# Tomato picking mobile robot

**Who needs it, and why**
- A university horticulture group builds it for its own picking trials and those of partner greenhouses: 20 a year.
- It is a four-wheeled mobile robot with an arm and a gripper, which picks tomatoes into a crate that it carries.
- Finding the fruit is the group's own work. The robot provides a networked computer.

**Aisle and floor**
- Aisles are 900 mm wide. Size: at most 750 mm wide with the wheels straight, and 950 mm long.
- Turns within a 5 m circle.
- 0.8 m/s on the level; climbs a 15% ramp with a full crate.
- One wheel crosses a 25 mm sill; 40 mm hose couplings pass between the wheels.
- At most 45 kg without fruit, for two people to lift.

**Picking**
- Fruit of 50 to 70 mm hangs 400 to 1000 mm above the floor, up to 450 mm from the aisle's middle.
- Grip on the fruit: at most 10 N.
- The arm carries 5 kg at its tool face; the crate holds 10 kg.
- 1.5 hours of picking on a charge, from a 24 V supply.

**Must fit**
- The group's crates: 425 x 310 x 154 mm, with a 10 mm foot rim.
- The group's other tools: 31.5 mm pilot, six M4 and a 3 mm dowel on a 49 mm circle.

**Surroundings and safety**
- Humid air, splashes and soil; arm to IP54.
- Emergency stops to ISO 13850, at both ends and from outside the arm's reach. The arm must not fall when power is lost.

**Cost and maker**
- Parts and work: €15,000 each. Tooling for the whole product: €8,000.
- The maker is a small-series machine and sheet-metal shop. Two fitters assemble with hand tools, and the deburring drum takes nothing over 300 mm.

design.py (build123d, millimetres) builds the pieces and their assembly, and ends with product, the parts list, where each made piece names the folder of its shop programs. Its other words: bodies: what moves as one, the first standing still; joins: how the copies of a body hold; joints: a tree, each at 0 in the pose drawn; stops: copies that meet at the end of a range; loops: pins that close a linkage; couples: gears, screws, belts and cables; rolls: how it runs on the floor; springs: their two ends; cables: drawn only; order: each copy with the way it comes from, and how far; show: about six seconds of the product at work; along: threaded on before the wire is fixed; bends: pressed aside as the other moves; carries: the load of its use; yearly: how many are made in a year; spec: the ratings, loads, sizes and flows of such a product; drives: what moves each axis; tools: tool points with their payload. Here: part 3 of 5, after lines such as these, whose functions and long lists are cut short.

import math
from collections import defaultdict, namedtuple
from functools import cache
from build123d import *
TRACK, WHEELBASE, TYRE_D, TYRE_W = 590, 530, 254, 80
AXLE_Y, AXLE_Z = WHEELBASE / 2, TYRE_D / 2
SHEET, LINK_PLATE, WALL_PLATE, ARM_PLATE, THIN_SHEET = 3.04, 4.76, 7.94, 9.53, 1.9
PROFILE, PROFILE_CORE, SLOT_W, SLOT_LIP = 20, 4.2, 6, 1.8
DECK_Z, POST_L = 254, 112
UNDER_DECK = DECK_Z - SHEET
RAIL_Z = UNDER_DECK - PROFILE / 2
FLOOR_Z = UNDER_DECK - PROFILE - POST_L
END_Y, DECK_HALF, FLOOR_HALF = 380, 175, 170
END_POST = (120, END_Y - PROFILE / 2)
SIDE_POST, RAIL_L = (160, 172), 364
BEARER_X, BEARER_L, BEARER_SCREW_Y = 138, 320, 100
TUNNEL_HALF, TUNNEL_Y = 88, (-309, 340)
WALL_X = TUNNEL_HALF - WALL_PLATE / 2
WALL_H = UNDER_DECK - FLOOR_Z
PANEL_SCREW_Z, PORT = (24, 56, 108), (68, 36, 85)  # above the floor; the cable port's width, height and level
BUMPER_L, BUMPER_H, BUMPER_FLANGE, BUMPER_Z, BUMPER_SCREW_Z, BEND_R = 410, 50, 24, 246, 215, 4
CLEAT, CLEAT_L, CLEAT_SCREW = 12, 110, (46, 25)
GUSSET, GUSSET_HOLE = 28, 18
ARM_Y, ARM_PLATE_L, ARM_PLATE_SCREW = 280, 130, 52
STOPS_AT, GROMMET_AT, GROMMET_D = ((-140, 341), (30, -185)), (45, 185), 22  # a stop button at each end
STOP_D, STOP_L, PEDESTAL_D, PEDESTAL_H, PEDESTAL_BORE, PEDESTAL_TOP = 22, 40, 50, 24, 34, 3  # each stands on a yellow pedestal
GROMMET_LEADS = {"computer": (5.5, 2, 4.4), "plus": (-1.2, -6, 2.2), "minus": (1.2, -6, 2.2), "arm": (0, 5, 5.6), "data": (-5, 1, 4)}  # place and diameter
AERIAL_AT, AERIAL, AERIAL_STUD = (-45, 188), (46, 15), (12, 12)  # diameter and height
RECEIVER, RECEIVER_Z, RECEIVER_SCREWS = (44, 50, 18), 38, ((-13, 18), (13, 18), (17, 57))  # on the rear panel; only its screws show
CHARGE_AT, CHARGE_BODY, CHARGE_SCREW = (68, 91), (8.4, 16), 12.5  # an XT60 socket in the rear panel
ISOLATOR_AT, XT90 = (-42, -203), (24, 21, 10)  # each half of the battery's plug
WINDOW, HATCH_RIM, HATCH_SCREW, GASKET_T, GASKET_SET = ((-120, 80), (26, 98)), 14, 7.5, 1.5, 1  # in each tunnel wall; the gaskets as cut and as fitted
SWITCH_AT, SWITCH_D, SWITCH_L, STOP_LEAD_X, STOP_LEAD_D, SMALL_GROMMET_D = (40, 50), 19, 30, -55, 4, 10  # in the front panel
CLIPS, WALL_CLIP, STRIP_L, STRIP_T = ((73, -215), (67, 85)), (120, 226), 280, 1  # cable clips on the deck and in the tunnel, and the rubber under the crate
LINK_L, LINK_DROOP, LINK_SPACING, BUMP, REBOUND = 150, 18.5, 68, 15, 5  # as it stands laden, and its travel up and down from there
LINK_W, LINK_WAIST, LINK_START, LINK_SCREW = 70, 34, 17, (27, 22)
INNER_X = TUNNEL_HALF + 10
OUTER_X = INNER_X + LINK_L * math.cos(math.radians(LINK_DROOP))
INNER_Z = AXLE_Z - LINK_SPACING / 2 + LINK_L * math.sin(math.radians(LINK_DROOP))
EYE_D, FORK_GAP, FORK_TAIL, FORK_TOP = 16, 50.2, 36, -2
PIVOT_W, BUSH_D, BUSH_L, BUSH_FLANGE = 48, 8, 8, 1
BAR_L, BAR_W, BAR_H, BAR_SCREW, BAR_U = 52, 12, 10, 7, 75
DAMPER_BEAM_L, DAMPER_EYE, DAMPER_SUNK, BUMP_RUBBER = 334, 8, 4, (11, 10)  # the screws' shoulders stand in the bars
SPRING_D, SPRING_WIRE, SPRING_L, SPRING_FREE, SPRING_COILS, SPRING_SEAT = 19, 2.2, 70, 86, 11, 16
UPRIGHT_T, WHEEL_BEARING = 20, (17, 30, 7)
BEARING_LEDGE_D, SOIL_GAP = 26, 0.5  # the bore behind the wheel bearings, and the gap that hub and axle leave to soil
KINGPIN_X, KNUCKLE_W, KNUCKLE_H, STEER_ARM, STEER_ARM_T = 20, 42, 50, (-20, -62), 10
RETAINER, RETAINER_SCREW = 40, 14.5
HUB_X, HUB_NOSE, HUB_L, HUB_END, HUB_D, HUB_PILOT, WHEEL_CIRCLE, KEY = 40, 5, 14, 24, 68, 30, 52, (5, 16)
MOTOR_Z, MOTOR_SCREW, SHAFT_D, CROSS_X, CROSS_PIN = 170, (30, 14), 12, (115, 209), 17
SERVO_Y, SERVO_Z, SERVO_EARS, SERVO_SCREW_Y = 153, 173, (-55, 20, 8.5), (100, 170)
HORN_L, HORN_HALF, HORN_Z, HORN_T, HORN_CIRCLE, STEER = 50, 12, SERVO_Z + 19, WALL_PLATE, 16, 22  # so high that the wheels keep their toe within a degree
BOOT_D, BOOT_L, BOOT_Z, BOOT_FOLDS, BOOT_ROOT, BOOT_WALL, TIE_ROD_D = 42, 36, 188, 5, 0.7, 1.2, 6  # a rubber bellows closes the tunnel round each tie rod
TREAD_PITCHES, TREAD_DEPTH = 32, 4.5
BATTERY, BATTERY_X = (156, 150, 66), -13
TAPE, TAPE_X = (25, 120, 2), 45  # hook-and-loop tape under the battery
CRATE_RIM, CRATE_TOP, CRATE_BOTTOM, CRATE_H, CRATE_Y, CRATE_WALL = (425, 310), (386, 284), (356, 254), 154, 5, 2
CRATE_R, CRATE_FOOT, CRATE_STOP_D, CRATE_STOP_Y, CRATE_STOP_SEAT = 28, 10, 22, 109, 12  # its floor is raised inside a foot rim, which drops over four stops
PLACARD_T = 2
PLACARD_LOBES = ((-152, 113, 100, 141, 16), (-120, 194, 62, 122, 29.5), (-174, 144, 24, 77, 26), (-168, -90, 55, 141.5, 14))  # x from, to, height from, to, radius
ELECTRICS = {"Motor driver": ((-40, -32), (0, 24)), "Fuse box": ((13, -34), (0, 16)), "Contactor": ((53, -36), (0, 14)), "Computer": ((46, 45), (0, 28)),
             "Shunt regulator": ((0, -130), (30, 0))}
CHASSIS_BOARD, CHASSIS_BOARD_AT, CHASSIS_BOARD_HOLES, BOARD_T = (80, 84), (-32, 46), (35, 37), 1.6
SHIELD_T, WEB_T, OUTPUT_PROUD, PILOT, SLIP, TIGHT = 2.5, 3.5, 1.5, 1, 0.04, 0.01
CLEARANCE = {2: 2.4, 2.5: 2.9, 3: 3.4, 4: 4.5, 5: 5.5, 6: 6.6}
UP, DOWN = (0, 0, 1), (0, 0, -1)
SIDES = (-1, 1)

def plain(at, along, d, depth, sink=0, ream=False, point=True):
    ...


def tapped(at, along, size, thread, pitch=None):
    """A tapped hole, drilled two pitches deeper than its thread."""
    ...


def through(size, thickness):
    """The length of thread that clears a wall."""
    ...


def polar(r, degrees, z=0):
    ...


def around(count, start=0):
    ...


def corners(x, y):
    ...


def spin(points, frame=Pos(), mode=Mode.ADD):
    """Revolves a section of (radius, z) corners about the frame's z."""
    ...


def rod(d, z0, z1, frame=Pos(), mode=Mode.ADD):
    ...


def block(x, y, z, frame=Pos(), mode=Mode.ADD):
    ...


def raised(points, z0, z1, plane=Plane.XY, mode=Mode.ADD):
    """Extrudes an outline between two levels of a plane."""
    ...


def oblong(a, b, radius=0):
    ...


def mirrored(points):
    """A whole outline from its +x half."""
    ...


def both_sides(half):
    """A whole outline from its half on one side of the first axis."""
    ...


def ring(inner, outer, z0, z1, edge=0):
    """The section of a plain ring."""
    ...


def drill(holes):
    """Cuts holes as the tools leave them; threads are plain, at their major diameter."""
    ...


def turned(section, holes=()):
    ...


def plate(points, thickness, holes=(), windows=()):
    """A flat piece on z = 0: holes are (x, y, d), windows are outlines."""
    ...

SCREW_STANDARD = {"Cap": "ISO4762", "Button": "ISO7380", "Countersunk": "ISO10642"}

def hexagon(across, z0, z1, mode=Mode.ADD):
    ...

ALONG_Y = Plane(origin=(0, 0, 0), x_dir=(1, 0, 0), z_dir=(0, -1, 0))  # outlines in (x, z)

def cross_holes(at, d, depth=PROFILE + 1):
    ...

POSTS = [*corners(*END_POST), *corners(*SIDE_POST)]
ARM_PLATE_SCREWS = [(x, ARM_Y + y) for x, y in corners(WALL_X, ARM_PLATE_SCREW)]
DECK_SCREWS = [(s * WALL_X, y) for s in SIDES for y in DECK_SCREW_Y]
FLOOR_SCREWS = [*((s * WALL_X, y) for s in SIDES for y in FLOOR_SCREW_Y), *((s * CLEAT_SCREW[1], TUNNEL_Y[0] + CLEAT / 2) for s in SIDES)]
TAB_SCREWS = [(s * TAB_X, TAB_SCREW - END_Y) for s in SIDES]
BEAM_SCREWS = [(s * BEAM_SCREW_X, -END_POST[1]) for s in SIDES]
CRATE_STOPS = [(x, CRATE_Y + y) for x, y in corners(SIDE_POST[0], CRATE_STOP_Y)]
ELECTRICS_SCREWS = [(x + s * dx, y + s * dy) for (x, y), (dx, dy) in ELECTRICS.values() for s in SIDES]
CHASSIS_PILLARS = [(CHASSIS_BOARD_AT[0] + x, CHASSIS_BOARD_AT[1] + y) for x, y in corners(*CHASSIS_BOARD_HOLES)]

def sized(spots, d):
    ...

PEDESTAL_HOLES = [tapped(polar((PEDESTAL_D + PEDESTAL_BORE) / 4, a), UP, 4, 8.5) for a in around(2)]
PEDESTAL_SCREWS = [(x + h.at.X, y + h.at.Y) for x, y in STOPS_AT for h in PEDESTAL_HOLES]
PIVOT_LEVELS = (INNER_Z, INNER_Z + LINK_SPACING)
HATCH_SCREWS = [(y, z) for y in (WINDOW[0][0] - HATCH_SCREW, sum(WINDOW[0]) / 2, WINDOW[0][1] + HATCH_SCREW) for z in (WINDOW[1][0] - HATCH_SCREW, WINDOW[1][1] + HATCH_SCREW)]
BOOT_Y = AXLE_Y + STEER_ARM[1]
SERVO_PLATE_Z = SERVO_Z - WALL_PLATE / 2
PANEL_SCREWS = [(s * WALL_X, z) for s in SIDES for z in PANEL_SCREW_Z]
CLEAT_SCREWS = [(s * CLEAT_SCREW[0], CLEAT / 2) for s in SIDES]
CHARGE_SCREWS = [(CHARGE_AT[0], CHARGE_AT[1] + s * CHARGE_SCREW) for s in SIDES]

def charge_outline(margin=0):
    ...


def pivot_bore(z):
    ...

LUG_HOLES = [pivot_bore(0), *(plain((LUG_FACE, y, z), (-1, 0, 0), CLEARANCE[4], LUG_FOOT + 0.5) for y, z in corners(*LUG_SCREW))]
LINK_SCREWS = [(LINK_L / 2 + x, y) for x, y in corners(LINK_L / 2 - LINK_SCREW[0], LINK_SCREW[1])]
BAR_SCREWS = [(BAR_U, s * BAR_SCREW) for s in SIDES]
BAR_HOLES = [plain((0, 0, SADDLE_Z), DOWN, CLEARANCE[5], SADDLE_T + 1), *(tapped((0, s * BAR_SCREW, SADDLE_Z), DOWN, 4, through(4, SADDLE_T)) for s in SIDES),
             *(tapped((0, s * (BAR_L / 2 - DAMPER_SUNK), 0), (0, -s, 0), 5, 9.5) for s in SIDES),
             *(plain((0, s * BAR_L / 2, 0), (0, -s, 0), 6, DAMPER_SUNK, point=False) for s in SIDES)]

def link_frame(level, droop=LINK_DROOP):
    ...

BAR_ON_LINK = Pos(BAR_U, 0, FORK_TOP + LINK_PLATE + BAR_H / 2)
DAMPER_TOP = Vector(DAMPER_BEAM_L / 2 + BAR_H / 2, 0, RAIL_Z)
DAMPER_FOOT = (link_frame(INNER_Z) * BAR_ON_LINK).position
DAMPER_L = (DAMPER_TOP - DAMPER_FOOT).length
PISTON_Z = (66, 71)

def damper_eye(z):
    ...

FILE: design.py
def make_damper_rod():
    with BuildPart() as part:
        spin([(0, 3), (3.5, 3), (3.5, 11), (10, SPRING_SEAT - 2), (10, SPRING_SEAT), (7, SPRING_SEAT), (7, SPRING_SEAT + 2), (2, SPRING_SEAT + 2), (2, PISTON_Z[0]),
              (4.5, PISTON_Z[0]), (4.5, PISTON_Z[1]), (0, PISTON_Z[1])])
        damper_eye(0)
    return part.part


def make_damper_collar():
    return turned(ring(13, 21, SPRING_SEAT + SPRING_L, SPRING_SEAT + SPRING_L + 5, 0.3))


def make_spring():
    return turned(ring(SPRING_D - 2 * SPRING_WIRE, SPRING_D, 0, SPRING_L))


def shoulder_screw(d, length, size, thread):
    """z = 0 is the end of the shoulder, which is f9."""
    r = (d - 0.03) / 2
    with BuildPart() as part:
        spin([(0, -thread), (size / 2, -thread, 0.3), (size / 2, 0), (r, 0), (r, length), (d / 2 + 2, length), (d / 2 + 2, length + 0.7 * d, 0.3), (0, length + 0.7 * d)])
        hexagon(3, length + 0.3 * d, length + 0.7 * d, Mode.SUBTRACT)
    return part.part


RETAINER_SCREWS = [(s * RETAINER_SCREW, s * RETAINER_SCREW) for s in SIDES]
BEARING_SEAT_FLOOR, REAR_FACE, FRONT_FACE, BOSS_H = -4, HUB_X, HUB_X - KINGPIN_X, 42  # the bearings stand far apart, in a boss that reaches into the rim
OUTWARD = Rot(0, 90, 0)


def retainer_taps(face):
    return [tapped((face, y, -z), (-1, 0, 0), 3, 7.5) for z, y in RETAINER_SCREWS]


UPRIGHT_HOLES = [*(pivot_bore(s * LINK_SPACING / 2) for s in SIDES), *retainer_taps(REAR_FACE)]


def bearing_seat(face):
    r, ledge = (WHEEL_BEARING[1] - TIGHT) / 2, BEARING_LEDGE_D / 2
    spin([(0, -UPRIGHT_T / 2), (ledge, -UPRIGHT_T / 2), (ledge, BEARING_SEAT_FLOOR), (r, BEARING_SEAT_FLOOR), (r, face - 0.4), (r + 0.4, face), (0, face)], OUTWARD, Mode.SUBTRACT)


def make_rear_upright():
    top, r = LINK_SPACING / 2 + UPRIGHT_T / 2, UPRIGHT_T / 2
    with BuildPart() as part:
        raised(both_sides([(-r, top, -9), (r, top, -9), (r, BOSS_H / 2, -7.5), (REAR_FACE, BOSS_H / 2)]), -PIVOT_W / 2, PIVOT_W / 2, ALONG_Y)
        bearing_seat(REAR_FACE)
        drill(UPRIGHT_HOLES)
    return part.part


CARRIER_JAW = KNUCKLE_H / 2 + BUSH_FLANGE + 0.05
CARRIER_HOLES = [*(pivot_bore(s * LINK_SPACING / 2) for s in SIDES), plain((KINGPIN_X, 0, CARRIER_JAW + BUSH_L), DOWN, BUSH_D, 2 * (CARRIER_JAW + BUSH_L) + 1, ream=True)]


def make_front_carrier():
    """It carries the knuckle between two kingpins."""
    top, r = LINK_SPACING / 2 + UPRIGHT_T / 2, UPRIGHT_T / 2
    half = [(-r, top, -9), (6, top, -5), (12.5, CARRIER_JAW + BUSH_L, -7.5), (KINGPIN_X + 9, CARRIER_JAW + BUSH_L, -2), (KINGPIN_X + 9, CARRIER_JAW, 0), (-3, CARRIER_JAW, -7.5)]
    with BuildPart() as part:
        raised(both_sides(half), -PIVOT_W / 2, PIVOT_W / 2, ALONG_Y)
        drill(CARRIER_HOLES)
    return part.part


KNUCKLE_HOLES = [*(tapped((0, 0, s * KNUCKLE_H / 2), (0, 0, -s), 5, through(5, 10)) for s in SIDES), tapped((*STEER_ARM, STEER_ARM_T / 2), DOWN, 5, through(5, STEER_ARM_T)),
                 *retainer_taps(FRONT_FACE)]

def make_knuckle():
    """One piece serves both sides, turned over."""
    (x, y), r, half = STEER_ARM, UPRIGHT_T / 2, KNUCKLE_W / 2
    with BuildPart() as part:
        block((-r, FRONT_FACE), (-half, half), (-KNUCKLE_H / 2, KNUCKLE_H / 2))
        raised([(FRONT_FACE, -half + 1), (-r, -half + 1), (-r, -36, -12), (x - 10, y - 1, -5), (x + 3, y - 10, -5), (FRONT_FACE, -half - 3, -5)], -STEER_ARM_T / 2, STEER_ARM_T / 2)
        bearing_seat(FRONT_FACE)
        drill(KNUCKLE_HOLES)
    return part.part


def make_bearing_retainer():
    return plate(oblong((-RETAINER / 2, RETAINER / 2), (-RETAINER / 2, RETAINER / 2), 5), THIN_SHEET, [(0, 0, BEARING_LEDGE_D), *sized(RETAINER_SCREWS, CLEARANCE[3])])


# On an axle z = 0 is the outer face of its bearings
REAR_SPACER, FRONT_SPACER = (face - BEARING_SEAT_FLOOR - 2 * WHEEL_BEARING[2] for face in (REAR_FACE, FRONT_FACE))  # between the inner rings
NUT_THREAD, THREAD_RELIEF, CENTRE_HOLE = 19, (9.5, 3), 3
STUB_END = CROSS_X[1] + 13 - OUTER_X - HUB_X
AXLE_PIN = plain((0, SHAFT_D / 2, CROSS_X[1] + CROSS_PIN - OUTER_X - HUB_X), (0, -1, 0), 4, SHAFT_D + 1, ream=True)


def axle_section(spacer, driven, relief=True):
    """Its collar bears on the inner ring only, and runs close in the bore to keep soil off the bearing's seal."""
    r, end, inner, guard = WHEEL_BEARING[0] / 2, HUB_END - 1, -spacer - 2 * WHEEL_BEARING[2], BEARING_LEDGE_D / 2 - SOIL_GAP
    stub = [(0, STUB_END), (SHAFT_D / 2, STUB_END, 0.5), (SHAFT_D / 2, inner - 2)] if driven else [(0, inner - 2)]
    groove = [(THREAD_RELIEF[0] / 2, end), (THREAD_RELIEF[0] / 2, end + THREAD_RELIEF[1]), (6, end + THREAD_RELIEF[1])] if relief else [(6, end)]
    return [*stub, (guard, inner - 2, 0.2), (guard, inner - SOIL_GAP), (10, inner - SOIL_GAP), (10, inner),
            (r + TIGHT / 2, inner), (r + TIGHT / 2, -0.5), (r - 0.02, 0.5), (r - 0.02, end, 0.5), *groove, (6, end + NUT_THREAD, 1.2),
            (CENTRE_HOLE * math.tan(math.radians(30)), end + NUT_THREAD), (0, end + NUT_THREAD - CENTRE_HOLE)]


def keyseat(play=0):
    return oblong(((HUB_END - KEY[1]) / 2 + 5 * play, (HUB_END + KEY[1]) / 2 - 5 * play), (play - KEY[0] / 2, KEY[0] / 2 - play), KEY[0] / 2 - 0.01 - 2 * play)


KEY_PLANE, KEY_FLOOR = Plane(origin=(0, 0, 0), x_dir=UP, z_dir=(1, 0, 0)), WHEEL_BEARING[0] / 2 - 3


def axle(spacer, driven):
    with BuildPart() as part:
        spin(axle_section(spacer, driven))
        raised(keyseat(), KEY_FLOOR, 12, KEY_PLANE, Mode.SUBTRACT)
        if driven:
            drill([AXLE_PIN])
    return part.part


def make_rear_axle(): return axle(REAR_SPACER, True)
def make_front_axle(): return axle(FRONT_SPACER, False)


def make_key():
    with BuildPart() as part:
        raised(keyseat(0.02), KEY_FLOOR, KEY_FLOOR + KEY[0], KEY_PLANE)
    return part.part


def spacer_section(length):
    return ring(WHEEL_BEARING[0] + 0.1, 20.8, 0, length, 0.3)


def make_rear_spacer(): return turned(spacer_section(REAR_SPACER))
def make_front_spacer(): return turned(spacer_section(FRONT_SPACER))


# The hub's nose bears on the inner ring, and runs close in the retainer to keep soil off the bearing.
HUB_SECTION = [(WHEEL_BEARING[0] / 2, 0, 0.5), (10.4, 0, 0.3), (10.4, 0.8), (12.5, 0.8, 0.3), (12.5, HUB_NOSE, -1), (HUB_D / 2, HUB_NOSE, 0.5), (HUB_D / 2, HUB_L, 0.5), (HUB_PILOT / 2, HUB_L),
               (HUB_PILOT / 2, HUB_END, 0.5), (WHEEL_BEARING[0] / 2, HUB_END, 0.5)]
HUB_HOLES = [tapped(polar(WHEEL_CIRCLE / 2, a, HUB_L), DOWN, 6, through(6, HUB_L - HUB_NOSE)) for a in around(4, 45)]
KEYWAY_TO = KEY_FLOOR + KEY[0] + 0.3


def make_wheel_hub():
    with BuildPart() as part:
        spin(HUB_SECTION)
        block((0, KEYWAY_TO), (-KEY[0] / 2, KEY[0] / 2), (0, HUB_END), mode=Mode.SUBTRACT)
        drill(HUB_HOLES)
    return part.part


RIM_R, RIM_HALF, DISC_Z = 52, 26, OUTER_X + HUB_X + HUB_L - TRACK / 2
RIM_HOLES = [plain(polar(WHEEL_CIRCLE / 2, a, DISC_Z + 3), DOWN, CLEARANCE[6], 4) for a in around(4, 45)]


def make_rim():
    r, h = RIM_R, RIM_HALF
    return turned([(HUB_PILOT / 2 + 0.1, DISC_Z), (r - 2, DISC_Z, -4), (r - 2, -h - 2, -3), (r + 7, -h - 2), (r + 7, -h), (r, -h), (r, h), (r + 7, h), (r + 7, h + 2),
                   (r - 2, h + 2, -3), (r - 2, DISC_Z + 3, -4), (HUB_PILOT / 2 + 0.1, DISC_Z + 3)], RIM_HOLES)


def tyre_section(inset):
    r, h = TYRE_D / 2 - inset, TYRE_W / 2 - inset / 3
    return both_sides([(RIM_R, RIM_HALF), (RIM_R + 8, RIM_HALF), (82, h + 1, -30), (r - 9.5, h - 1, -19), (r, 13, -55)])


def make_tyre():
    """Split hexagons in the middle of the tread, and pointed blocks on the shoulders; one pitch is repeated all round."""
    middle = [(-10.5, 1.3), (10.5, 1.3), (10.5, 11), (0, 17.5), (-10.5, 11)]
    shoulder = [(0, 15), (9.7, 21.3), (9, 45), (-9, 45), (-9.7, 21.3)]
    half_pitch = 180 / TREAD_PITCHES
    with BuildPart() as sector:
        for pattern, turn in ((middle, 0), (shoulder, half_pitch), (shoulder, -half_pitch)):
            for side in SIDES:
                raised([(t, side * z) for t, z in pattern], 103, TYRE_D, Plane.YZ.rotated((0, 0, turn)))
        spin(tyre_section(0), mode=Mode.INTERSECT)
        spin(tyre_section(TREAD_DEPTH))
        spin(both_sides([(0, RIM_HALF - 6), (RIM_R + 10, RIM_HALF - 6, -5), (82, RIM_HALF + 5, -15), (TYRE_D / 2 - 14, RIM_HALF + 4, -20)]), mode=Mode.SUBTRACT)
        raised([(0, 0), *(tuple(polar(TYRE_D, s * half_pitch))[:2] for s in SIDES)], -TYRE_W, TYRE_W, mode=Mode.INTERSECT)
    skin = sector.faces().sort_by(lambda f: abs(f.center().dot(f.normal_at())))[2:]
    return Solid(Shell([f.rotate(Axis.Z, a) for a in around(TREAD_PITCHES) for f in skin]))


# ---------------------------------------------------------------- drives and steering
GEARMOTOR_TAPS = [tapped((0, y, z), (-1, 0, 0), 5, 10) for y, z in corners(*MOTOR_SCREW)]
MOTOR_PIN_X = CROSS_X[0] - CROSS_PIN - TUNNEL_HALF + WALL_PLATE


def make_gearmotor():
    """x = 0 is its mounting face; the motor runs along +y and ends in brake and encoder."""
    with BuildPart() as part:
        raised(oblong((-37, 37), (-30, 30), 8), -56, 0, Plane.YZ)
        rod(24, 0, 3, OUTWARD)
        spin([(0, 37), (29, 37), (29, 155, 2), (24, 155), (24, 186, 2), (0, 186)], Pos(-30, 0, 0) * Rot(-90, 0, 0))
        spin([(0, -20), (10.05, -20), (10.05, -10), (SHAFT_D / 2 + 0.03, -10), (SHAFT_D / 2 + 0.03, 3), (0, 3)], OUTWARD, Mode.SUBTRACT)
        drill(GEARMOTOR_TAPS)
    return part.part


def make_gearmotor_shaft():
    end = MOTOR_PIN_X + CROSS_PIN - 13
    return turned([(0, -19.95), (10, -19.95), (10, -10.05), (SHAFT_D / 2, -10.05), (SHAFT_D / 2, end, 0.5), (0, end)], [plain((0, SHAFT_D / 2, MOTOR_PIN_X), (0, -1, 0), 4, SHAFT_D + 1)])


def yoke(length):
    """The fork of a universal joint: the cross lies at the origin, the hub below it."""
    rod(21, -12, -length)
    for s in SIDES:
        raised([(-4.5, -13), (4.5, -13), (4.5, 4.5, -4.4), (-4.5, 4.5, -4.4)], s * 6.5, s * 9.4, Plane.YZ)
    rod(4.06, -11, 11, OUTWARD, Mode.SUBTRACT)


def make_shaft_yoke():
    with BuildPart() as part:
        yoke(25)
        rod(SHAFT_D + 0.04, -25, -12.8, mode=Mode.SUBTRACT)
        drill([plain((0, 10.5, -CROSS_PIN), (0, -1, 0), 4, 22)])
    return part.part


def make_shaft_cross():
    with BuildPart() as part:
        for frame in (OUTWARD, Rot(90, 0, 0)):
            rod(7, -6.45, 6.45, frame)
            rod(4, -9.4, 9.4, frame)
    return part.part


def make_shaft_sleeve():
    with BuildPart() as part:
        yoke(72)
        hexagon(11.08, -72, -26, Mode.SUBTRACT)
    return part.part


def make_shaft_spline():
    with BuildPart() as part:
        yoke(26)
        hexagon(11, -70, -26)
    return part.part


SERVO_SCREWS = [(s * SERVO_EARS[2], y) for s in SIDES for y in SERVO_EARS[:2]]
SERVO_BODY = ((-15, 15), (-50, 15))
HORN_SCREWS = [tuple(polar(HORN_CIRCLE / 2, a))[:2] for a in around(4, 45)]
SERVO_DISC_TAPS = [tapped((x, y, HORN_Z - SERVO_Z), DOWN, 3, through(3, 4.8)) for x, y in HORN_SCREWS]


def make_servo():
    with BuildPart() as part:
        raised(oblong(*SERVO_BODY, 2), -32, 14)
        raised(oblong(SERVO_BODY[0], (SERVO_EARS[0] - 5, SERVO_EARS[1] + 5), 2), 0, 3)
        spin([(0, 2), (6.05, 2), (6.05, 8), (4.03, 8), (4.03, 14), (0, 14)], mode=Mode.SUBTRACT)
        drill([plain((x, y, 3), DOWN, CLEARANCE[4], 4) for x, y in SERVO_SCREWS])
    return part.part


def make_servo_disc():
    return turned([(0, 2.05), (6, 2.05), (6, 7.95), (4, 7.95), (4, 14.2), (11, 14.2), (11, HORN_Z - SERVO_Z), (0, HORN_Z - SERVO_Z)], SERVO_DISC_TAPS)


SERVO_PLATE_HOLES = [*(tapped((x, y, WALL_PLATE), DOWN, 4, through(4, WALL_PLATE)) for x, y in SERVO_SCREWS),
                     *(tapped((s * (TUNNEL_HALF - WALL_PLATE), y - SERVO_Y, WALL_PLATE / 2), (-s, 0, 0), 4, 9.5) for s in SIDES for y in SERVO_SCREW_Y)]


def make_servo_plate():
    half = TUNNEL_HALF - WALL_PLATE
    return plate(oblong((-half, half), (SERVO_EARS[0] - 9, SERVO_EARS[1] + 9), 2), WALL_PLATE, SERVO_PLATE_HOLES, [oblong(*((a - 0.4, b + 0.4) for a, b in SERVO_BODY), 1.5)])


HORN_TAPS = [tapped((s * HORN_HALF, HORN_L, HORN_T), DOWN, 5, through(5, HORN_T)) for s in SIDES]
HORN_DRILLED = [plain((x, y, HORN_T), DOWN, CLEARANCE[3], HORN_T + 1) for x, y in HORN_SCREWS]


def make_steering_horn():
    return plate(mirrored([(11, -14, -9), (11, 22, -20), (HORN_HALF + 9, HORN_L - 4, -8), (HORN_HALF + 9, HORN_L + 8, -7)]), HORN_T, [*HORN_TAPS, *HORN_DRILLED])


# Rod ends of ISO 12240-4, series K, size 6. Their misalignment spacers take an M5 screw and let them tilt 24 degrees; the rods ask 20.
BALL_D, BALL_SLEEVE, BALL_NECK, ROD_EYE = 12.7, (-8, 7), 7, (20, 6.75)
TIE_ROD_ENDS = (Vector(HORN_HALF, SERVO_Y + HORN_L, HORN_Z + HORN_T - BALL_SLEEVE[0]),
                Vector(OUTER_X + KINGPIN_X + STEER_ARM[0], AXLE_Y + STEER_ARM[1], AXLE_Z + STEER_ARM_T / 2 - BALL_SLEEVE[0]))
TIE_ROD_L = (TIE_ROD_ENDS[1] - TIE_ROD_ENDS[0]).length


def make_rod_ball():
    with BuildPart() as part:
        Sphere(BALL_D / 2)
        rod(BALL_NECK, *BALL_SLEEVE)
        rod(5.1, *BALL_SLEEVE, mode=Mode.SUBTRACT)
    return part.part


def make_tie_rod():
    shank = [(0, 9), (3.3, 9), (5, 17), (5, 30), (TIE_ROD_D / 2, 30)]
    with BuildPart() as part:
        spin([*shank, *((r, TIE_ROD_L - x) for r, x in shank[::-1])], OUTWARD)
        for x in (0, TIE_ROD_L):
            rod(ROD_EYE[0], -ROD_EYE[1] / 2, ROD_EYE[1] / 2, Pos(x, 0, 0))
            with Locations((x, 0, 0)):
                Sphere(BALL_D / 2 + 0.04, mode=Mode.SUBTRACT)
    return part.part


def make_boot():
    """Its groove snaps into the wall, and the rod slides in its neck. As fitted: z = 0 is the wall's outer face, and the folds lean toward +x, down to the rod."""
    along, r, neck = (TIE_ROD_ENDS[1] - TIE_ROD_ENDS[0]).normalized(), BOOT_D / 2, TIE_ROD_D / 2 + 2
    drop = BOOT_Z - (TIE_ROD_ENDS[0] + along * (TUNNEL_HALF + BOOT_L - TIE_ROD_ENDS[0].X) / along.X).Z
    shares = [k / (2 * BOOT_FOLDS) for k in range(2 * BOOT_FOLDS + 1)]
    with BuildPart() as part:
        spin([(r - BOOT_WALL, -WALL_PLATE - 1.5), (r - 0.5, -WALL_PLATE - 1.5), (r + 0.8, -WALL_PLATE), (r, -WALL_PLATE), (r, 0), (r + 1.5, 0), (r + 1.5, 1.5), (r - BOOT_WALL, 1.5)])
        for wall, last, mode in ((0, None, Mode.ADD), (BOOT_WALL, -1, Mode.SUBTRACT)):
            for k, share in enumerate(shares[:last]):
                with BuildSketch(Plane.XY.offset(share * BOOT_L)), Locations((share * drop, 0)):
                    Circle((r + (neck - r) * share ** 2) * (BOOT_ROOT if k % 2 else 1) - wall)
            loft(ruled=True, mode=mode)
        rod(TIE_ROD_D, -8, 2, Plane((drop, 0, BOOT_L), z_dir=(-along.Z, 0, along.X)).location, Mode.SUBTRACT)
    return part.part


# ---------------------------------------------------------------- electrics and load
def electric_taps(name):
    return [tapped((s * ELECTRICS[name][1][0], s * ELECTRICS[name][1][1], 0), UP, 4, 8.5) for s in SIDES]


def make_motor_driver():
    with BuildPart() as part:
        block((-35, 35), (-30, 30), (0, 14))
        for x in range(-20, 21, 5):
            block((x - 0.8, x + 0.8), (-30, 30), (14, 26))
        for s in SIDES:
            block((s * 25, s * 35), (-24, 24), (14, 24))
        drill(electric_taps("Motor driver"))
    return part.part


def boxed_unit(name, half, height, studs):
    with BuildPart() as part:
        raised(oblong((-half[0], half[0]), (-half[1], half[1]), 3), 0, height)
        for x, y in studs:
            rod(6, height, height + 6, Pos(x, y))
        drill(electric_taps(name))
    return part.part


FUSE_STUDS, REGULATOR_STUDS = [(x, s * 18) for x in (-10, 0, 10) for s in SIDES], [(-7, 10), (7, 10)]


def make_fuse_box(): return boxed_unit("Fuse box", (16, 26), 26, FUSE_STUDS)
def make_contactor(): return boxed_unit("Contactor", (20, 22), 44, [(-10, 0), (10, 0)])
def make_computer(): return boxed_unit("Computer", (28, 36), 30, [])
def make_shunt_regulator(): return boxed_unit("Shunt regulator", (38, 20), 14, REGULATOR_STUDS)


RECEIVER_TAPS = [tapped((x, y, 0), DOWN, 3, 6) for x, y in RECEIVER_SCREWS]
CHARGE_TAPS = [tapped((x, y, 0), DOWN, 3, 3) for x, y in CHARGE_SCREWS]


def make_stop_receiver():
    """In the rear panel's coordinates."""
    w, h, depth = RECEIVER
    with BuildPart() as part:
        raised(oblong((-w / 2, w / 2), (RECEIVER_Z - h / 2, RECEIVER_Z + h / 2), 2), -depth, 0)
        drill(RECEIVER_TAPS)
    return part.part


def make_charge_socket():
    """In the rear panel's coordinates."""
    x, y = CHARGE_AT
    with BuildPart() as part:
        raised(oblong((x - 6, x + 6), (y - CHARGE_SCREW - 4.5, y + CHARGE_SCREW + 4.5), 4), -3, 0)
        raised(charge_outline(), -12, THIN_SHEET + 1)
        drill([*CHARGE_TAPS, *(plain((x, y + s * 3.6, THIN_SHEET + 1), DOWN, 3.5, 8, point=False) for s in SIDES)])
    return part.part


def make_battery_plug():
    """Both halves of the XT90, joined."""
    length, width, height = XT90
    with BuildPart() as part:
        raised(oblong((-width / 2, width / 2), (0, height), 2), -length, length, Plane.YZ)
        for s in SIDES:
            block((s * 2, s * (length - 8)), (-width / 4, width / 4), (height - 0.6, height), mode=Mode.SUBTRACT)
    return part.part


def make_aerial():
    """z = 0 is the deck's top."""
    (d, height), (stud, length) = AERIAL, AERIAL_STUD
    return turned([(0, -length), (stud / 2, -length), (stud / 2, 0), (d / 2, 0), (d / 2 - 1, height, -5), (0, height)])


def make_aerial_nut():
    return turned(ring(AERIAL_STUD[0], AERIAL_STUD[0] + 6, -4, 0, 0.3))


def make_chassis_board():
    (w, h) = CHASSIS_BOARD
    return plate(oblong((-w / 2, w / 2), (-h / 2, h / 2)), BOARD_T, sized(corners(*CHASSIS_BOARD_HOLES), 3.2))


def make_stop_button():
    """z = 0 is its pedestal's top."""
    r = STOP_D / 2
    return turned([(0, -STOP_L), (r - 0.5, -STOP_L), (r - 0.5, -14), (r, -14), (r, 0), (14.5, 0), (14.5, 8), (9, 8), (9, 16), (19, 16), (19, 27, -8), (0, 27)])


def make_stop_nut():
    return turned(ring(STOP_D, STOP_D + 7, -5, 0, 0.3))


PEDESTAL_SECTION = [(PEDESTAL_BORE / 2, 0, 0.5), (PEDESTAL_D / 2, 0, 0.5), (PEDESTAL_D / 2, PEDESTAL_H, 1.5), (STOP_D / 2 + 0.25, PEDESTAL_H, 0.3),
                    (STOP_D / 2 + 0.25, PEDESTAL_H - PEDESTAL_TOP), (PEDESTAL_BORE / 2, PEDESTAL_H - PEDESTAL_TOP)]


def make_stop_pedestal():
    """It lifts the rear button in the gap between battery and crate, and gives both their yellow ground."""
    return turned(PEDESTAL_SECTION, PEDESTAL_HOLES)


def make_main_switch():
    r = SWITCH_D / 2
    return turned([(0, -SWITCH_L), (r - 0.5, -SWITCH_L), (r - 0.5, -12), (r, -12), (r, 0), (r + 1.5, 0), (r + 1.5, 2, 0.5), (r - 1.5, 2), (r - 1.5, 3.5, -1), (0, 3.5)])


def make_main_switch_nut():
    return turned(ring(SWITCH_D, SWITCH_D + 6, -4, 0, 0.3))


def grommet(d, sheet, leads):
    """It has a hole for each lead, and closes round it."""
    r = d / 2
    return turned([(0, -sheet - 1.5), (r - 0.5, -sheet - 1.5), (r + 0.8, -sheet), (r, -sheet), (r, 0), (r + 2, 0), (r + 2, 1.5), (0, 1.5)],
                  [plain((x, y, 1.5), DOWN, size, sheet + 4) for x, y, size in leads])


def make_grommet(): return grommet(GROMMET_D, SHEET, GROMMET_LEADS.values())
def make_small_grommet(): return grommet(SMALL_GROMMET_D, THIN_SHEET, [(0, 0, STOP_LEAD_D)])


def make_cable_clip():
    with BuildPart() as part:
        raised(mirrored([(14, 0), (14, 1.5), (9.5, 1.5), (9.5, 8, -3)]), -6, 6, ALONG_Y)
        raised(mirrored([(8, 0), (8, 6.5, -1.5)]), -6, 6, ALONG_Y, Mode.SUBTRACT)
    return part.part


def make_grip_strip():
    """Its barbed foot snaps under the lips of a profile's slot; z = 0 is the profile's face."""
    neck, barb = SLOT_W / 2 - 0.05, SLOT_W / 2 + 0.6
    with BuildPart() as part:
        raised(mirrored([(neck - 0.5, -4), (barb, -SLOT_LIP), (neck, -SLOT_LIP), (neck, 0), (SLOT_W, 0), (SLOT_W, STRIP_T)]), -STRIP_L / 2, STRIP_L / 2, ALONG_Y)
    return part.part


def make_battery_tape():
    with BuildPart() as part:
        Box(*TAPE, align=(Align.CENTER, Align.CENTER, Align.MIN))
    return part.part


def make_battery():
    with BuildPart() as part:
        Box(*BATTERY, align=(Align.CENTER, Align.CENTER, Align.MIN))
        fillet(part.edges(), 3)
    return part.part


def crate_body(inset):
    with BuildPart() as part:
        for (w, d), z, r in ((CRATE_BOTTOM, 0, CRATE_R), (CRATE_TOP, CRATE_H, 34)):
            with BuildSketch(Plane.XY.offset(z)):
                RectangleRounded(w - 2 * inset, d - 2 * inset, r - inset)
        loft(ruled=True)
    return part.part


def make_crate_stop():
    """It stands on the deck, in a corner of the crate's foot rim; its cone leads the crate down."""
    r, top = CRATE_STOP_D / 2, PROFILE + STRIP_T + CRATE_FOOT - 0.5
    return turned([(2.8, 0), (r, 0), (r, top - 3.5), (r - 2.5, top), (5.5, top), (5.5, CRATE_STOP_SEAT), (2.8, CRATE_STOP_SEAT)])


CRATE_LEAN = math.degrees(math.atan((CRATE_TOP[1] - CRATE_BOTTOM[1]) / 2 / CRATE_H))
CRATE_SIDE = Pos(0, -CRATE_BOTTOM[1] / 2, 0) * Rot(90 + CRATE_LEAN, 0, 0)  # the near wall: y up along it, z out of it


def make_crate():
    rim = lambda inset: oblong(*((-v / 2 + inset, v / 2 - inset) for v in CRATE_RIM), 34 - inset)
    with BuildPart() as part:
        raised(rim(0), CRATE_H - 11, CRATE_H)
        fillet(part.edges().group_by(Axis.Z)[-1], 2.5)
        raised(rim(CRATE_WALL), CRATE_H - 11, CRATE_H - CRATE_WALL, mode=Mode.SUBTRACT)
        add(crate_body(0))
        for x, y in corners(CRATE_TOP[0] / 2, 60):
            raised([(x * 0.96, CRATE_H - 1), (x * 1.09, CRATE_H - 1), (x * 1.09, CRATE_H - 8), (x * 0.96, CRATE_H - 28)], y - 1, y + 1, ALONG_Y)  # ribs at the handles
        add(crate_body(CRATE_WALL), mode=Mode.SUBTRACT)
        raised(oblong(*((-v / 2, v / 2) for v in CRATE_BOTTOM), CRATE_R), CRATE_FOOT, CRATE_FOOT + CRATE_WALL)
        for turn in (0, 180):
            for s in SIDES:
                block((s * 72, s * 98), (CRATE_FOOT + 1, CRATE_H - 3), (-CRATE_WALL - 2, -1), Rot(0, 0, turn) * CRATE_SIDE)  # raised strips inside the long walls
                block((s * 30, s * 62), (-CRATE_RIM[1] / 2 - 1, -CRATE_RIM[1] / 2 + 5), (CRATE_H - 1, CRATE_H + 1), Rot(0, 0, turn), Mode.SUBTRACT)
    return part.part


def make_placard():
    with BuildPart() as part:
        for x0, x1, y0, y1, r in PLACARD_LOBES:
            raised(oblong((x0, x1), (y0, y1), r), 0, PLACARD_T)
    return part.part


# ---------------------------------------------------------------- where each copy stands, and in which order it goes in
PLACES, BODIES, SCREWS = defaultdict(list), defaultdict(list, frame=[]), {}
JOINS, JOINTS, LOOPS, COUPLES, DRIVES, STOPS, SPRINGS, BENDS, WHEELS, ORDER = ([] for _ in range(10))
WORLD = Pos()


def spot(frame, *point):
    return list((frame * Pos(*point)).position)


def way(frame, *vector):
    return list((frame * Pos(*vector)).position - frame.position)


def put(name, body, place):
    PLACES[name].append(place)
    BODIES[body].append(copy := f"{name}-{len(PLACES[name])}")
    return copy


def step(steps, copies, direction=None, travel=60, **words):
    steps.append({"put": copies, **({"from": list(direction), "travel": travel} if direction else {}), **words})


def fit(steps, name, body, place, direction=UP, travel=60, join=None, **words):
    """Places one copy, which comes from a direction in its own coordinates; join is (the other copy, how)."""
    copy = put(name, body, place)
    step(steps, [copy], direction and steps and way(place, *direction), travel, **words)
    if join:
        JOINS.append([copy, *join])
    return copy


def group(steps, name, own, direction, travel=100):
    steps.append({"group": name, "steps": own})
    step(steps, ["@" + name], direction, travel)


def screw_in(steps, kind, d, length, body, frame, holes, sunk=0, beside=None):
    """A screw in each of these clearance holes; those that come from one side go in together.
    All without a lock nut are set with medium threadlocker, which no join names."""
    name = f"{kind} screw M{d}x{length}"
    SCREWS[name] = f"{SCREW_STANDARD[kind]} M{d}x{length}"
    sides = defaultdict(list)
    for h in holes:
        place = frame * Plane(h.at + h.along * sunk, z_dir=-h.along).location
        sides[tuple(round(v, 6) for v in way(place, *UP))].append(put(name, body, place))
    for direction, copies in sides.items():
        if beside:
            step(steps, copies, path=[[25 * v for v in direction], beside])
        else:
            step(steps, copies, direction, length + 8)
    return [copy for copies in sides.values() for copy in copies]


def downward(spots, z):
    return [plain((x, y, z), DOWN, 1, 1) for x, y in spots]


def upward(spots, z):
    return [plain((x, y, z), UP, 1, 1) for x, y in spots]


def joint(name, kind, on, moves, frame, axis, at=(0, 0, 0), **words):
    JOINTS.append({"name": name, "type": kind, "on": on, "moves": moves, "at": spot(frame, *at), "axis": way(frame, *axis), **words})


def loop(first, second, frame, axis, at=(0, 0, 0), **words):
    LOOPS.append({"between": [first, second], "at": spot(frame, *at), "axis": way(frame, *axis), **words})


def bearing(steps, name, housing, shaft, place, direction):
    rings = put(f"Bearing {name} outer", housing, place), put(f"Bearing {name} inner", shaft, place)
    step(steps, list(rings), way(place, *direction), 60)
    return rings


def slot_nut(steps, face, direction, travel):
    """face lies on a profile with z out of it and y along it."""
    return fit(steps, "Slot nut", "frame", face, direction, travel)


def facing(at, out, along):
    return Plane(at, x_dir=Vector(along).cross(Vector(out)), z_dir=out).location


def lengthwise(x):
    """The place of a tunnel wall, or of a sheet that lies on one."""
    return Plane((x, 0, FLOOR_Z), x_dir=(0, 1, 0), z_dir=(1, 0, 0)).location


# ---- the tunnel and what it holds
TUNNEL_INSIDE = TUNNEL_HALF - WALL_PLATE
UNDER_FLOOR = FLOOR_Z - SHEET
fit(ORDER, "Floor", "frame", Pos(0, 0, UNDER_FLOOR))
WALLS = [fit(ORDER, "Tunnel wall", "frame", lengthwise(x), (0, 1, 0)) for x in (TUNNEL_INSIDE, -TUNNEL_HALF)]
fit(ORDER, "Panel cleat", "frame", Pos(0, TUNNEL_Y[0] + CLEAT / 2, FLOOR_Z + CLEAT / 2))
screw_in(ORDER, "Button", 4, 10, "frame", WORLD, upward(FLOOR_SCREWS, UNDER_FLOOR))
for name, (at, _) in ELECTRICS.items():
    fit(ORDER, name, "frame", Pos(*at, FLOOR_Z), travel=150)
screw_in(ORDER, "Button", 4, 10, "frame", WORLD, upward(ELECTRICS_SCREWS, UNDER_FLOOR))
SIDE_NAME = {1: "right", -1: "left"}
MOTORS = {}
for s in SIDES:
    mount = Pos(s * TUNNEL_INSIDE, -AXLE_Y, MOTOR_Z) * Rot(0, 90 - 90 * s, 0)
    MOTORS[s] = [put("Gearmotor", "frame", mount), put("Gearmotor shaft", f"{SIDE_NAME[s]} motor", mount * OUTWARD)]
    step(ORDER, MOTORS[s], path=[[-s * 25, 0, 0], [0, 0, 150]])
    screw_in(ORDER, "Button", 5, 16, "frame", mount, [h._replace(at=h.at + Vector(WALL_PLATE, 0, 0)) for h in GEARMOTOR_TAPS])
step(ORDER, [put("Pillar M3x8", "frame", Pos(x, y, FLOOR_Z)) for x, y in CHASSIS_PILLARS], UP, 150)
fit(ORDER, "Chassis board", "frame", Pos(*CHASSIS_BOARD_AT, FLOOR_Z + 8), travel=150)
screw_in(ORDER, "Cap", 3, 5, "frame", WORLD, downward(CHASSIS_PILLARS, FLOOR_Z + 8 + BOARD_T))

SERVO = Pos(0, SERVO_Y, SERVO_Z)
fit(ORDER, "Servo plate", "frame", SERVO * Pos(0, 0, -WALL_PLATE), travel=120)
screw_in(ORDER, "Button", 4, 16, "frame", WORLD, [plain((s * TUNNEL_HALF, y, SERVO_PLATE_Z), (-s, 0, 0), 1, 1) for s in SIDES for y in SERVO_SCREW_Y])
step(ORDER, SERVO_PARTS := [put("Servo", "frame", SERVO), put("Servo disc", "steering horn", SERVO)], UP, 140)
screw_in(ORDER, "Button", 4, 10, "frame", SERVO, downward(SERVO_SCREWS, 3))
fit(ORDER, "Steering horn", "steering horn", Pos(0, SERVO_Y, HORN_Z), travel=100)
screw_in(ORDER, "Button", 3, 12, "steering horn", Pos(0, SERVO_Y, HORN_Z), HORN_DRILLED)
joint("steering", "hinge", "frame", "steering horn", SERVO, UP, (0, 0, HORN_Z - SERVO_Z), range=[-STEER, STEER])
DRIVES.append({"joint": "steering", "by": SERVO_PARTS, "rated": 6, "peak": 10, "speed": 300})
fit(ORDER, "Cable clip", "frame", Pos(TUNNEL_INSIDE, *WALL_CLIP) * Rot(0, -90, 0), travel=20, join=(WALLS[0], "glue"))
for s in SIDES:
    for name, gap, thickness in (("Hatch gasket", 0, GASKET_T), ("Hatch", GASKET_SET, THIN_SHEET)):
        fit(ORDER, name, "frame", lengthwise(min(s * (TUNNEL_HALF + gap), s * (TUNNEL_HALF + gap + thickness))), (0, 0, s), 20)
    screw_in(ORDER, "Button", 4, 10, "frame", WORLD, [plain((s * (TUNNEL_HALF + GASKET_SET + THIN_SHEET), y, FLOOR_Z + z), (-s, 0, 0), 1, 1) for y, z in HATCH_SCREWS])

for y in (-AXLE_Y, AXLE_Y):
    beam = Plane((0, y, RAIL_Z), x_dir=(0, 1, 0), z_dir=(1, 0, 0)).location
    fit(ORDER, "Damper beam", "frame", beam, (0, 1, 0))
    screw_in(ORDER, "Cap", 4, 20, "frame", beam, cross_holes(WALL_X, 1), sunk=6.2)


# ---- the four corners
def bushes(steps, body, owner, frame):
    """A flanged bush in each end of a pivot bore."""
    for s in SIDES:
        fit(steps, "Pivot bush", body, frame * Pos(0, s * PIVOT_W / 2, 0) * Rot(-90 * s, 0, 0), travel=15, join=(owner, "press"))


def pivot_bolt(body, frame, rearward):
    """Its head faces the rear; the nut stops on the shoulder, and can't close the fork."""
    end = frame * Rot(-90 * rearward, 0, 0) * Pos(0, 0, -LINK_W / 2)
    fit(ORDER, "Pivot bolt", body, end, travel=LINK_W + 15)
    fit(ORDER, "Lock nut M5", body, end * Rot(180, 0, 0), travel=15)


def wishbone(tag, level, corner, rearward, lower):
    body, link, own = f"{tag} {'lower' if lower else 'upper'} link", corner * link_frame(level), []
    lug = corner * Pos(INNER_X, 0, level)
    bushes(own, "frame", fit(own, "Pivot lug", "frame", lug), lug)
    group(ORDER, f"{body} lug", own, way(corner, 1, 0, 0))
    screw_in(ORDER, "Button", 4, 12, "frame", lug, LUG_HOLES[1:])
    own = []
    fit(own, "Wishbone", body, link * Pos(0, 0, FORK_TOP))
    for fork in (link, link * Pos(LINK_L, 0, 0) * Rot(0, 0, 180)):
        fit(own, "Link fork", body, fork, DOWN, 30)
    screw_in(own, "Button", 4, 10, body, link, downward(LINK_SCREWS, FORK_TOP + LINK_PLATE))
    if lower:
        fit(own, "Damper bar", body, link * BAR_ON_LINK)
        screw_in(own, "Button", 4, 12, body, link, upward(BAR_SCREWS, FORK_TOP))
    group(ORDER, body, own, way(corner, 1, 0, 0))
    pivot_bolt(body, link, rearward)
    return body, link

def dampers(tag, corner, lower):
    top = corner * Pos(DAMPER_TOP) * OUTWARD
    fit(ORDER, "Damper bar", "frame", top)
    screw_in(ORDER, "Button", 5, 16, "frame", top, BAR_HOLES[:1])
    lean = math.degrees(math.asin((DAMPER_TOP.X - DAMPER_FOOT.X) / DAMPER_L))
    for k, s in enumerate(SIDES, 1):
        name, own = f"{tag} damper {k}", []
        foot = corner * Pos(DAMPER_FOOT + Vector(0, s * (BAR_L + DAMPER_EYE) / 2, 0)) * Rot(0, lean, 0)
        step(own, parts := [put("Damper rod", f"{name} rod", foot), put("Damper body", name, foot), put("Bump rubber", f"{name} rod", foot)])
        BENDS.append([parts[2], parts[1]])
        spring = fit(own, "Spring", name, foot * Pos(0, 0, SPRING_SEAT), travel=110)
        fit(own, "Damper collar", name, foot, travel=40)
        group(ORDER, name, own, way(corner, 0, s, 0), 40)
        for body, z in (("frame", DAMPER_L), (lower, 0)):
            fit(ORDER, "Damper screw", body, foot * Pos(0, -s * (DAMPER_EYE / 2 + DAMPER_SUNK), z) * Rot(-90 * s, 0, 0), travel=25)
        joint(f"{name} eye", "hinge", "frame", name, foot, (0, 1, 0), (0, 0, DAMPER_L))
        joint(f"{name} stroke", "slide", name, f"{name} rod", foot, UP, (0, 0, PISTON_Z[0]))
        loop(f"{name} rod", lower, foot, (0, 1, 0))
        SPRINGS.append({"copy": spring, "from": [f"{name} rod", spot(foot, 0, 0, SPRING_SEAT)], "to": [name, spot(foot, 0, 0, SPRING_SEAT + SPRING_L)]})
    STOPS.extend({"joint": f"{tag} bump", "at": at, "between": parts[:2]} for at in (-REBOUND, BUMP))


def axle_in(steps, owner, body, wheel, face, driven):
    """Bearings, axle and hub in an upright or a knuckle; face is its outer side, z outward."""
    end, spacer = ("Rear", REAR_SPACER) if driven else ("Front", FRONT_SPACER)
    rings = [bearing(steps, "6903", body, wheel, face * Pos(0, 0, -spacer - 2 * WHEEL_BEARING[2]), UP)]
    fit(steps, f"{end} spacer", wheel, face * Pos(0, 0, -spacer - WHEEL_BEARING[2]))
    rings.append(bearing(steps, "6903", body, wheel, face * Pos(0, 0, -WHEEL_BEARING[2]), UP))
    fit(steps, "Bearing retainer", body, face, travel=30)
    screw_in(steps, "Button", 3, 8, body, face, downward(RETAINER_SCREWS, THIN_SHEET))
    shaft = fit(steps, f"{end} axle", wheel, face, DOWN, 100)
    JOINS.extend(join for outer, inner in rings for join in ([outer, owner, "press"], [inner, shaft, "press"]))
    fit(steps, "Key", wheel, face, (1, 0, 0), 20)
    fit(steps, "Wheel hub", wheel, face)
    fit(steps, "Washer M12", wheel, face * Pos(0, 0, HUB_END), travel=30)
    fit(steps, "Lock nut M12", wheel, face * Pos(0, 0, HUB_END + 2.5), travel=30)
    return shaft


def drive_shaft(side, corner, wheel):
    name = f"{SIDE_NAME[side]} shaft"
    inner, outer = corner * Pos(CROSS_X[0], 0, MOTOR_Z), corner * Pos(CROSS_X[1], 0, AXLE_Z)
    slope = math.degrees(math.atan2(MOTOR_Z - AXLE_Z, CROSS_X[1] - CROSS_X[0]))
    sleeve, spline = inner * Rot(0, slope - 90, 0) * Rot(0, 0, 90), outer * Rot(0, slope + 90, 0) * Rot(0, 0, 90)
    yokes = inner * OUTWARD, outer * Rot(0, -90, 0)
    motor = f"{SIDE_NAME[side]} motor"
    parts = [put("Shaft yoke", motor, yokes[0]), put("Shaft cross", f"{name} inner cross", yokes[0]), put("Shaft sleeve", f"{name} sleeve", sleeve),
             put("Shaft spline", f"{name} spline", spline), put("Shaft cross", f"{name} outer cross", yokes[1]), put("Shaft yoke", wheel, yokes[1])]
    step(ORDER, parts, way(corner, 1, 0, 0), 30)
    joint(motor, "hinge", "frame", motor, inner, (side, 0, 0), (TUNNEL_INSIDE - CROSS_X[0], 0, 0))
    joint(f"{name} inner yaw", "hinge", motor, f"{name} inner cross", inner, UP)
    joint(f"{name} inner pitch", "hinge", f"{name} inner cross", f"{name} sleeve", inner, (0, 1, 0))
    joint(f"{name} plunge", "slide", f"{name} sleeve", f"{name} spline", sleeve, DOWN, (0, 0, -55))
    joint(f"{name} outer pitch", "hinge", f"{name} spline", f"{name} outer cross", outer, (0, 1, 0))
    loop(f"{name} outer cross", wheel, outer, UP)
    return [(yoke, frame * Pos(0, 0, -CROSS_PIN) * Rot(90, 0, 0) * Pos(0, 0, -10), body) for yoke, frame, body in ((parts[0], yokes[0], motor), (parts[-1], yokes[1], wheel))]


def tie_rod(side, knuckle):
    name = f"{SIDE_NAME[side]} tie rod"
    inner, outer = (Vector(side * p.X, p.Y, p.Z) for p in TIE_ROD_ENDS)
    along = (outer - inner).normalized()
    place = Plane(inner, x_dir=along, z_dir=along.cross(Vector(UP).cross(along))).location
    boot = put("Boot", "frame", Pos(side * TUNNEL_HALF, BOOT_Y, BOOT_Z) * Rot(0, 0, 90 - 90 * side) * OUTWARD)
    step(ORDER, [tie := put("Tie rod", name, place), put("Rod ball", "steering horn", Pos(inner)), put("Rod ball", knuckle, Pos(outer)), boot],
         path=[[18 * side, 0, 0], list(along * 84), [60 * side, 0, 0]])
    for body, end in (("steering horn", inner), (knuckle, outer)):
        screw_in(ORDER, "Cap", 5, 25, body, Pos(end), downward([(0, 0)], BALL_SLEEVE[1]))
    JOINS.append([boot, WALLS[side < 0], "snap"])
    BENDS.append([boot, tie])
    joint(name, "ball", "steering horn", name, place, (1, 0, 0))
    loop(name, knuckle, place, (1, 0, 0), (TIE_ROD_L, 0, 0), type="ball")


def corner_of(end, side):
    tag = f"{'front' if end > 0 else 'rear'} {SIDE_NAME[side]}"
    corner, upright, wheel, own = Pos(0, end * AXLE_Y, 0) * Rot(0, 0, 90 - 90 * side), f"{tag} upright", f"{tag} wheel", []
    (lower, low), (upper, high) = (wishbone(tag, level, corner, -side, level == INNER_Z) for level in PIVOT_LEVELS)
    centre = corner * Pos(OUTER_X, 0, AXLE_Z)
    if end < 0:
        pins = drive_shaft(side, corner, wheel)
        owner, carrier, face = fit(own, "Rear upright", upright, centre), upright, centre * Pos(REAR_FACE, 0, 0) * OUTWARD
        shafts = MOTORS[side][1], axle_in(own, owner, upright, wheel, face, True)
    else:
        owner, carrier, pin, head = fit(own, "Front carrier", upright, centre), f"{tag} knuckle", centre * Pos(KINGPIN_X, 0, 0), []
        knuckle = pin * Rot(90 - 90 * side, 0, 0)
        face = knuckle * Pos(FRONT_FACE, 0, 0) * OUTWARD
        axle_in(head, fit(head, "Knuckle", carrier, knuckle), carrier, wheel, face, False)
        for turn in (0, 180):
            fit(own, "Pivot bush", upright, pin * Rot(turn, 0, 0) * Pos(0, 0, CARRIER_JAW) * Rot(180, 0, 0), travel=15, join=(owner, "press"))
        group(own, carrier, head, way(corner, 1, 0, 0), 60)
        for turn in (0, 180):
            fit(own, "Kingpin", carrier, pin * Rot(turn, 0, 0) * Pos(0, 0, KNUCKLE_H / 2), travel=25)
        joint(f"{tag} kingpin", "hinge", upright, carrier, pin, UP)
    for s in SIDES:
        bushes(own, upright, owner, centre * Pos(0, 0, s * LINK_SPACING / 2))
    group(ORDER, upright, own, way(corner, 1, 0, 0))
    for body, link in ((lower, low), (upper, high)):
        pivot_bolt(body, link * Pos(LINK_L, 0, 0), -side)
    if end < 0:
        for (yoke_copy, place, body), shaft in zip(pins, shafts):
            JOINS.append([fit(ORDER, "Spring pin", body, place, travel=30, join=(yoke_copy, "press")), shaft, "press"])
        DRIVES.append({"joint": wheel, "by": MOTORS[side], "rated": 10, "peak": 25, "speed": 450, "brake": True})
    dampers(tag, corner, lower)
    if end > 0:
        tie_rod(side, carrier)
    joint(f"{tag} bump", "hinge", "frame", lower, low, (0, -1, 0), range=[-REBOUND, BUMP], holds_by="load")
    joint(f"{tag} upper pivot", "hinge", "frame", upper, high, (0, -1, 0), range=[-REBOUND, BUMP], holds_by="load")
    joint(f"{tag} outer pivot", "hinge", lower, upright, low, (0, -1, 0), (LINK_L, 0, 0), range=[-BUMP, REBOUND], holds_by="load")
    loop(upper, upright, high, (0, -1, 0), (LINK_L, 0, 0))
    joint(wheel, "hinge", carrier, wheel, face, (0, 0, side), (0, 0, -WHEEL_BEARING[2]))
    return wheel, face * Pos(0, 0, HUB_L - DISC_Z)


HUBS = [corner_of(end, side) for end, side in corners(1, 1)]

# ---- panels, posts and deck
REAR_PANEL, FRONT_PANEL = (Pos(0, y, FLOOR_Z) * Rot(90, 0, 0) for y in (TUNNEL_Y[0], TUNNEL_Y[1] + THIN_SHEET))
rear_panel = []
fit(rear_panel, "Rear panel", "frame", REAR_PANEL)
fit(rear_panel, "Port trim", "frame", REAR_PANEL, travel=20)
for name in ("Stop receiver", "Charge socket"):
    fit(rear_panel, name, "frame", REAR_PANEL, DOWN, 20)
screw_in(rear_panel, "Button", 3, 6, "frame", REAR_PANEL, downward([*RECEIVER_SCREWS, *CHARGE_SCREWS], THIN_SHEET))
group(ORDER, "rear panel", rear_panel, (0, -1, 0), 60)
screw_in(ORDER, "Button", 4, 10, "frame", REAR_PANEL, downward([*PANEL_SCREWS, *CLEAT_SCREWS], THIN_SHEET))
MAIN_SWITCH, front_panel = FRONT_PANEL * Pos(*SWITCH_AT) * Rot(180, 0, 0), []
fit(front_panel, "Front panel", "frame", FRONT_PANEL)
fit(front_panel, "Main switch", "frame", MAIN_SWITCH, travel=40)
fit(front_panel, "Main switch nut", "frame", MAIN_SWITCH * Pos(0, 0, -THIN_SHEET), DOWN, 40)
fit(front_panel, "Small grommet", "frame", FRONT_PANEL * Pos(STOP_LEAD_X, PORT[2], THIN_SHEET), travel=20)
group(ORDER, "front panel", front_panel, (0, 1, 0), 60)
screw_in(ORDER, "Button", 4, 10, "frame", FRONT_PANEL, upward(PANEL_SCREWS, 0))
for x, y in TAB_SCREWS:
    fit(ORDER, "Towing tab", "frame", Pos(x, -END_Y, UNDER_FLOOR) * Rot(0, 180, 0), travel=30)
screw_in(ORDER, "Button", 4, 12, "frame", WORLD, upward(TAB_SCREWS, UNDER_FLOOR - THIN_SHEET))
step(ORDER, [put("Lock nut M4", "frame", Pos(x, y, FLOOR_Z)) for x, y in TAB_SCREWS], UP, 20)

POST_Z, UNDER_RAIL = FLOOR_Z + POST_L / 2, FLOOR_Z + POST_L
step(ORDER, [put("Post", "frame", Pos(x, y, POST_Z)) for x, y in POSTS], UP, 150)
screw_in(ORDER, "Cap", 5, 14, "frame", WORLD, upward(POSTS, UNDER_FLOOR))
GUSSETS = [Pos(x * END_POST[0] + s * PROFILE / 2, -END_POST[1], UNDER_RAIL) * Rot(0, 0, 90 - 90 * s) for x, s in corners(1, 1)]
for gusset in GUSSETS:
    slot_nut(ORDER, gusset * facing((0, 0, -GUSSET_HOLE), (1, 0, 0), UP), (0, 1, 0), 40)
for x, y in corners(SIDE_POST[0] + PROFILE / 2, SIDE_POST[1]):
    slot_nut(ORDER, facing((x, y, FLOOR_Z + WALL_H / 2), (x, 0, 0), UP), (0, 1, 0), 70)
for s in SIDES:
    slot_nut(ORDER, facing((s * END_POST[0], END_Y, BUMPER_SCREW_Z), (0, 1, 0), UP), (0, 1, 0), 40)
    fit(ORDER, "End beam", "frame", Plane((0, s * END_POST[1], RAIL_Z), x_dir=(0, 1, 0), z_dir=(1, 0, 0)).location, (0, 1, 0))
    fit(ORDER, "Side rail", "frame", Pos(s * SIDE_POST[0], 0, RAIL_Z) * Rot(90, 0, 0), (0, 1, 0))
for gusset in sorted(GUSSETS, key=lambda g: abs(g.position.X)):
    slot_nut(ORDER, facing(spot(gusset, GUSSET_HOLE, 0, 0), DOWN, (gusset.position.X, 0, 0)), (0, 1, 0), 110)
for x, y in BEAM_SCREWS:
    slot_nut(ORDER, facing((x, y, UNDER_DECK), UP, (x, 0, 0)), (0, 1, 0), 100)
for x, y in CRATE_STOPS:
    slot_nut(ORDER, facing((x, y, UNDER_DECK), UP, (0, y, 0)), (0, 1, 0), 100)
for gusset in GUSSETS:
    fit(ORDER, "Gusset", "frame", gusset, (0, -way(gusset, 0, 1, 0)[1], 0), 30)
    screw_in(ORDER, "Button", 5, 8, "frame", gusset, [plain((GUSSET_HOLE, 0, -3), UP, 1, 1), plain((3, 0, -GUSSET_HOLE), (-1, 0, 0), 1, 1)], beside=[0, -40, 0])

deck = []
DECK = fit(deck, "Deck", "frame", Pos(0, 0, UNDER_DECK))
STRIPS = []
for s in SIDES:
    bearer = fit(deck, "Crate bearer", "frame", Pos(s * BEARER_X, 0, DECK_Z + PROFILE / 2) * Rot(90, 0, 0), (0, 1, 0))
    STRIPS.append(fit(deck, "Grip strip", "frame", Pos(s * BEARER_X, CRATE_Y, DECK_Z + PROFILE), travel=20, join=(bearer, "snap")))
    for k in SIDES:
        slot_nut(deck, facing((s * BEARER_X, k * BEARER_SCREW_Y, DECK_Z), DOWN, (0, k, 0)), (0, 1, 0), 80)
screw_in(deck, "Button", 5, 8, "frame", WORLD, upward(corners(BEARER_X, BEARER_SCREW_Y), UNDER_DECK))
for end, at in zip(("front", "rear"), STOPS_AT):
    own = []
    fit(own, "Stop pedestal", "frame", Pos(*at, DECK_Z))
    fit(own, "Stop button", "frame", Pos(*at, DECK_Z + PEDESTAL_H))
    fit(own, "Stop button nut", "frame", Pos(*at, DECK_Z + PEDESTAL_H - PEDESTAL_TOP), DOWN)
    group(deck, f"{end} stop", own, UP, 30)
screw_in(deck, "Button", 4, 10, "frame", WORLD, upward(PEDESTAL_SCREWS, UNDER_DECK))
fit(deck, "Aerial", "frame", Pos(*AERIAL_AT, DECK_Z))
fit(deck, "Aerial nut", "frame", Pos(*AERIAL_AT, UNDER_DECK), DOWN)
fit(deck, "Grommet", "frame", Pos(*GROMMET_AT, DECK_Z), travel=20, join=(DECK, "snap"))
for at in CLIPS:
    fit(deck, "Cable clip", "frame", Pos(*at, DECK_Z), travel=20, join=(DECK, "glue"))
group(ORDER, "deck", deck, UP)
screw_in(ORDER, "Button", 5, 35, "frame", WORLD, downward(POSTS, DECK_Z))
screw_in(ORDER, "Button", 4, 10, "frame", WORLD, downward(DECK_SCREWS, DECK_Z))
screw_in(ORDER, "Button", 5, 8, "frame", WORLD, downward(BEAM_SCREWS, DECK_Z))
step(ORDER, [put("Crate stop", "frame", Pos(x, y, DECK_Z)) for x, y in CRATE_STOPS], UP, 40)
screw_in(ORDER, "Button", 5, 20, "frame", WORLD, downward(CRATE_STOPS, DECK_Z + CRATE_STOP_SEAT))
ARM_MOUNT = fit(ORDER, "Arm plate", "frame", Pos(0, ARM_Y, DECK_Z))
screw_in(ORDER, "Cap", 4, 20, "frame", WORLD, downward(ARM_PLATE_SCREWS, DECK_Z + ARM_PLATE))
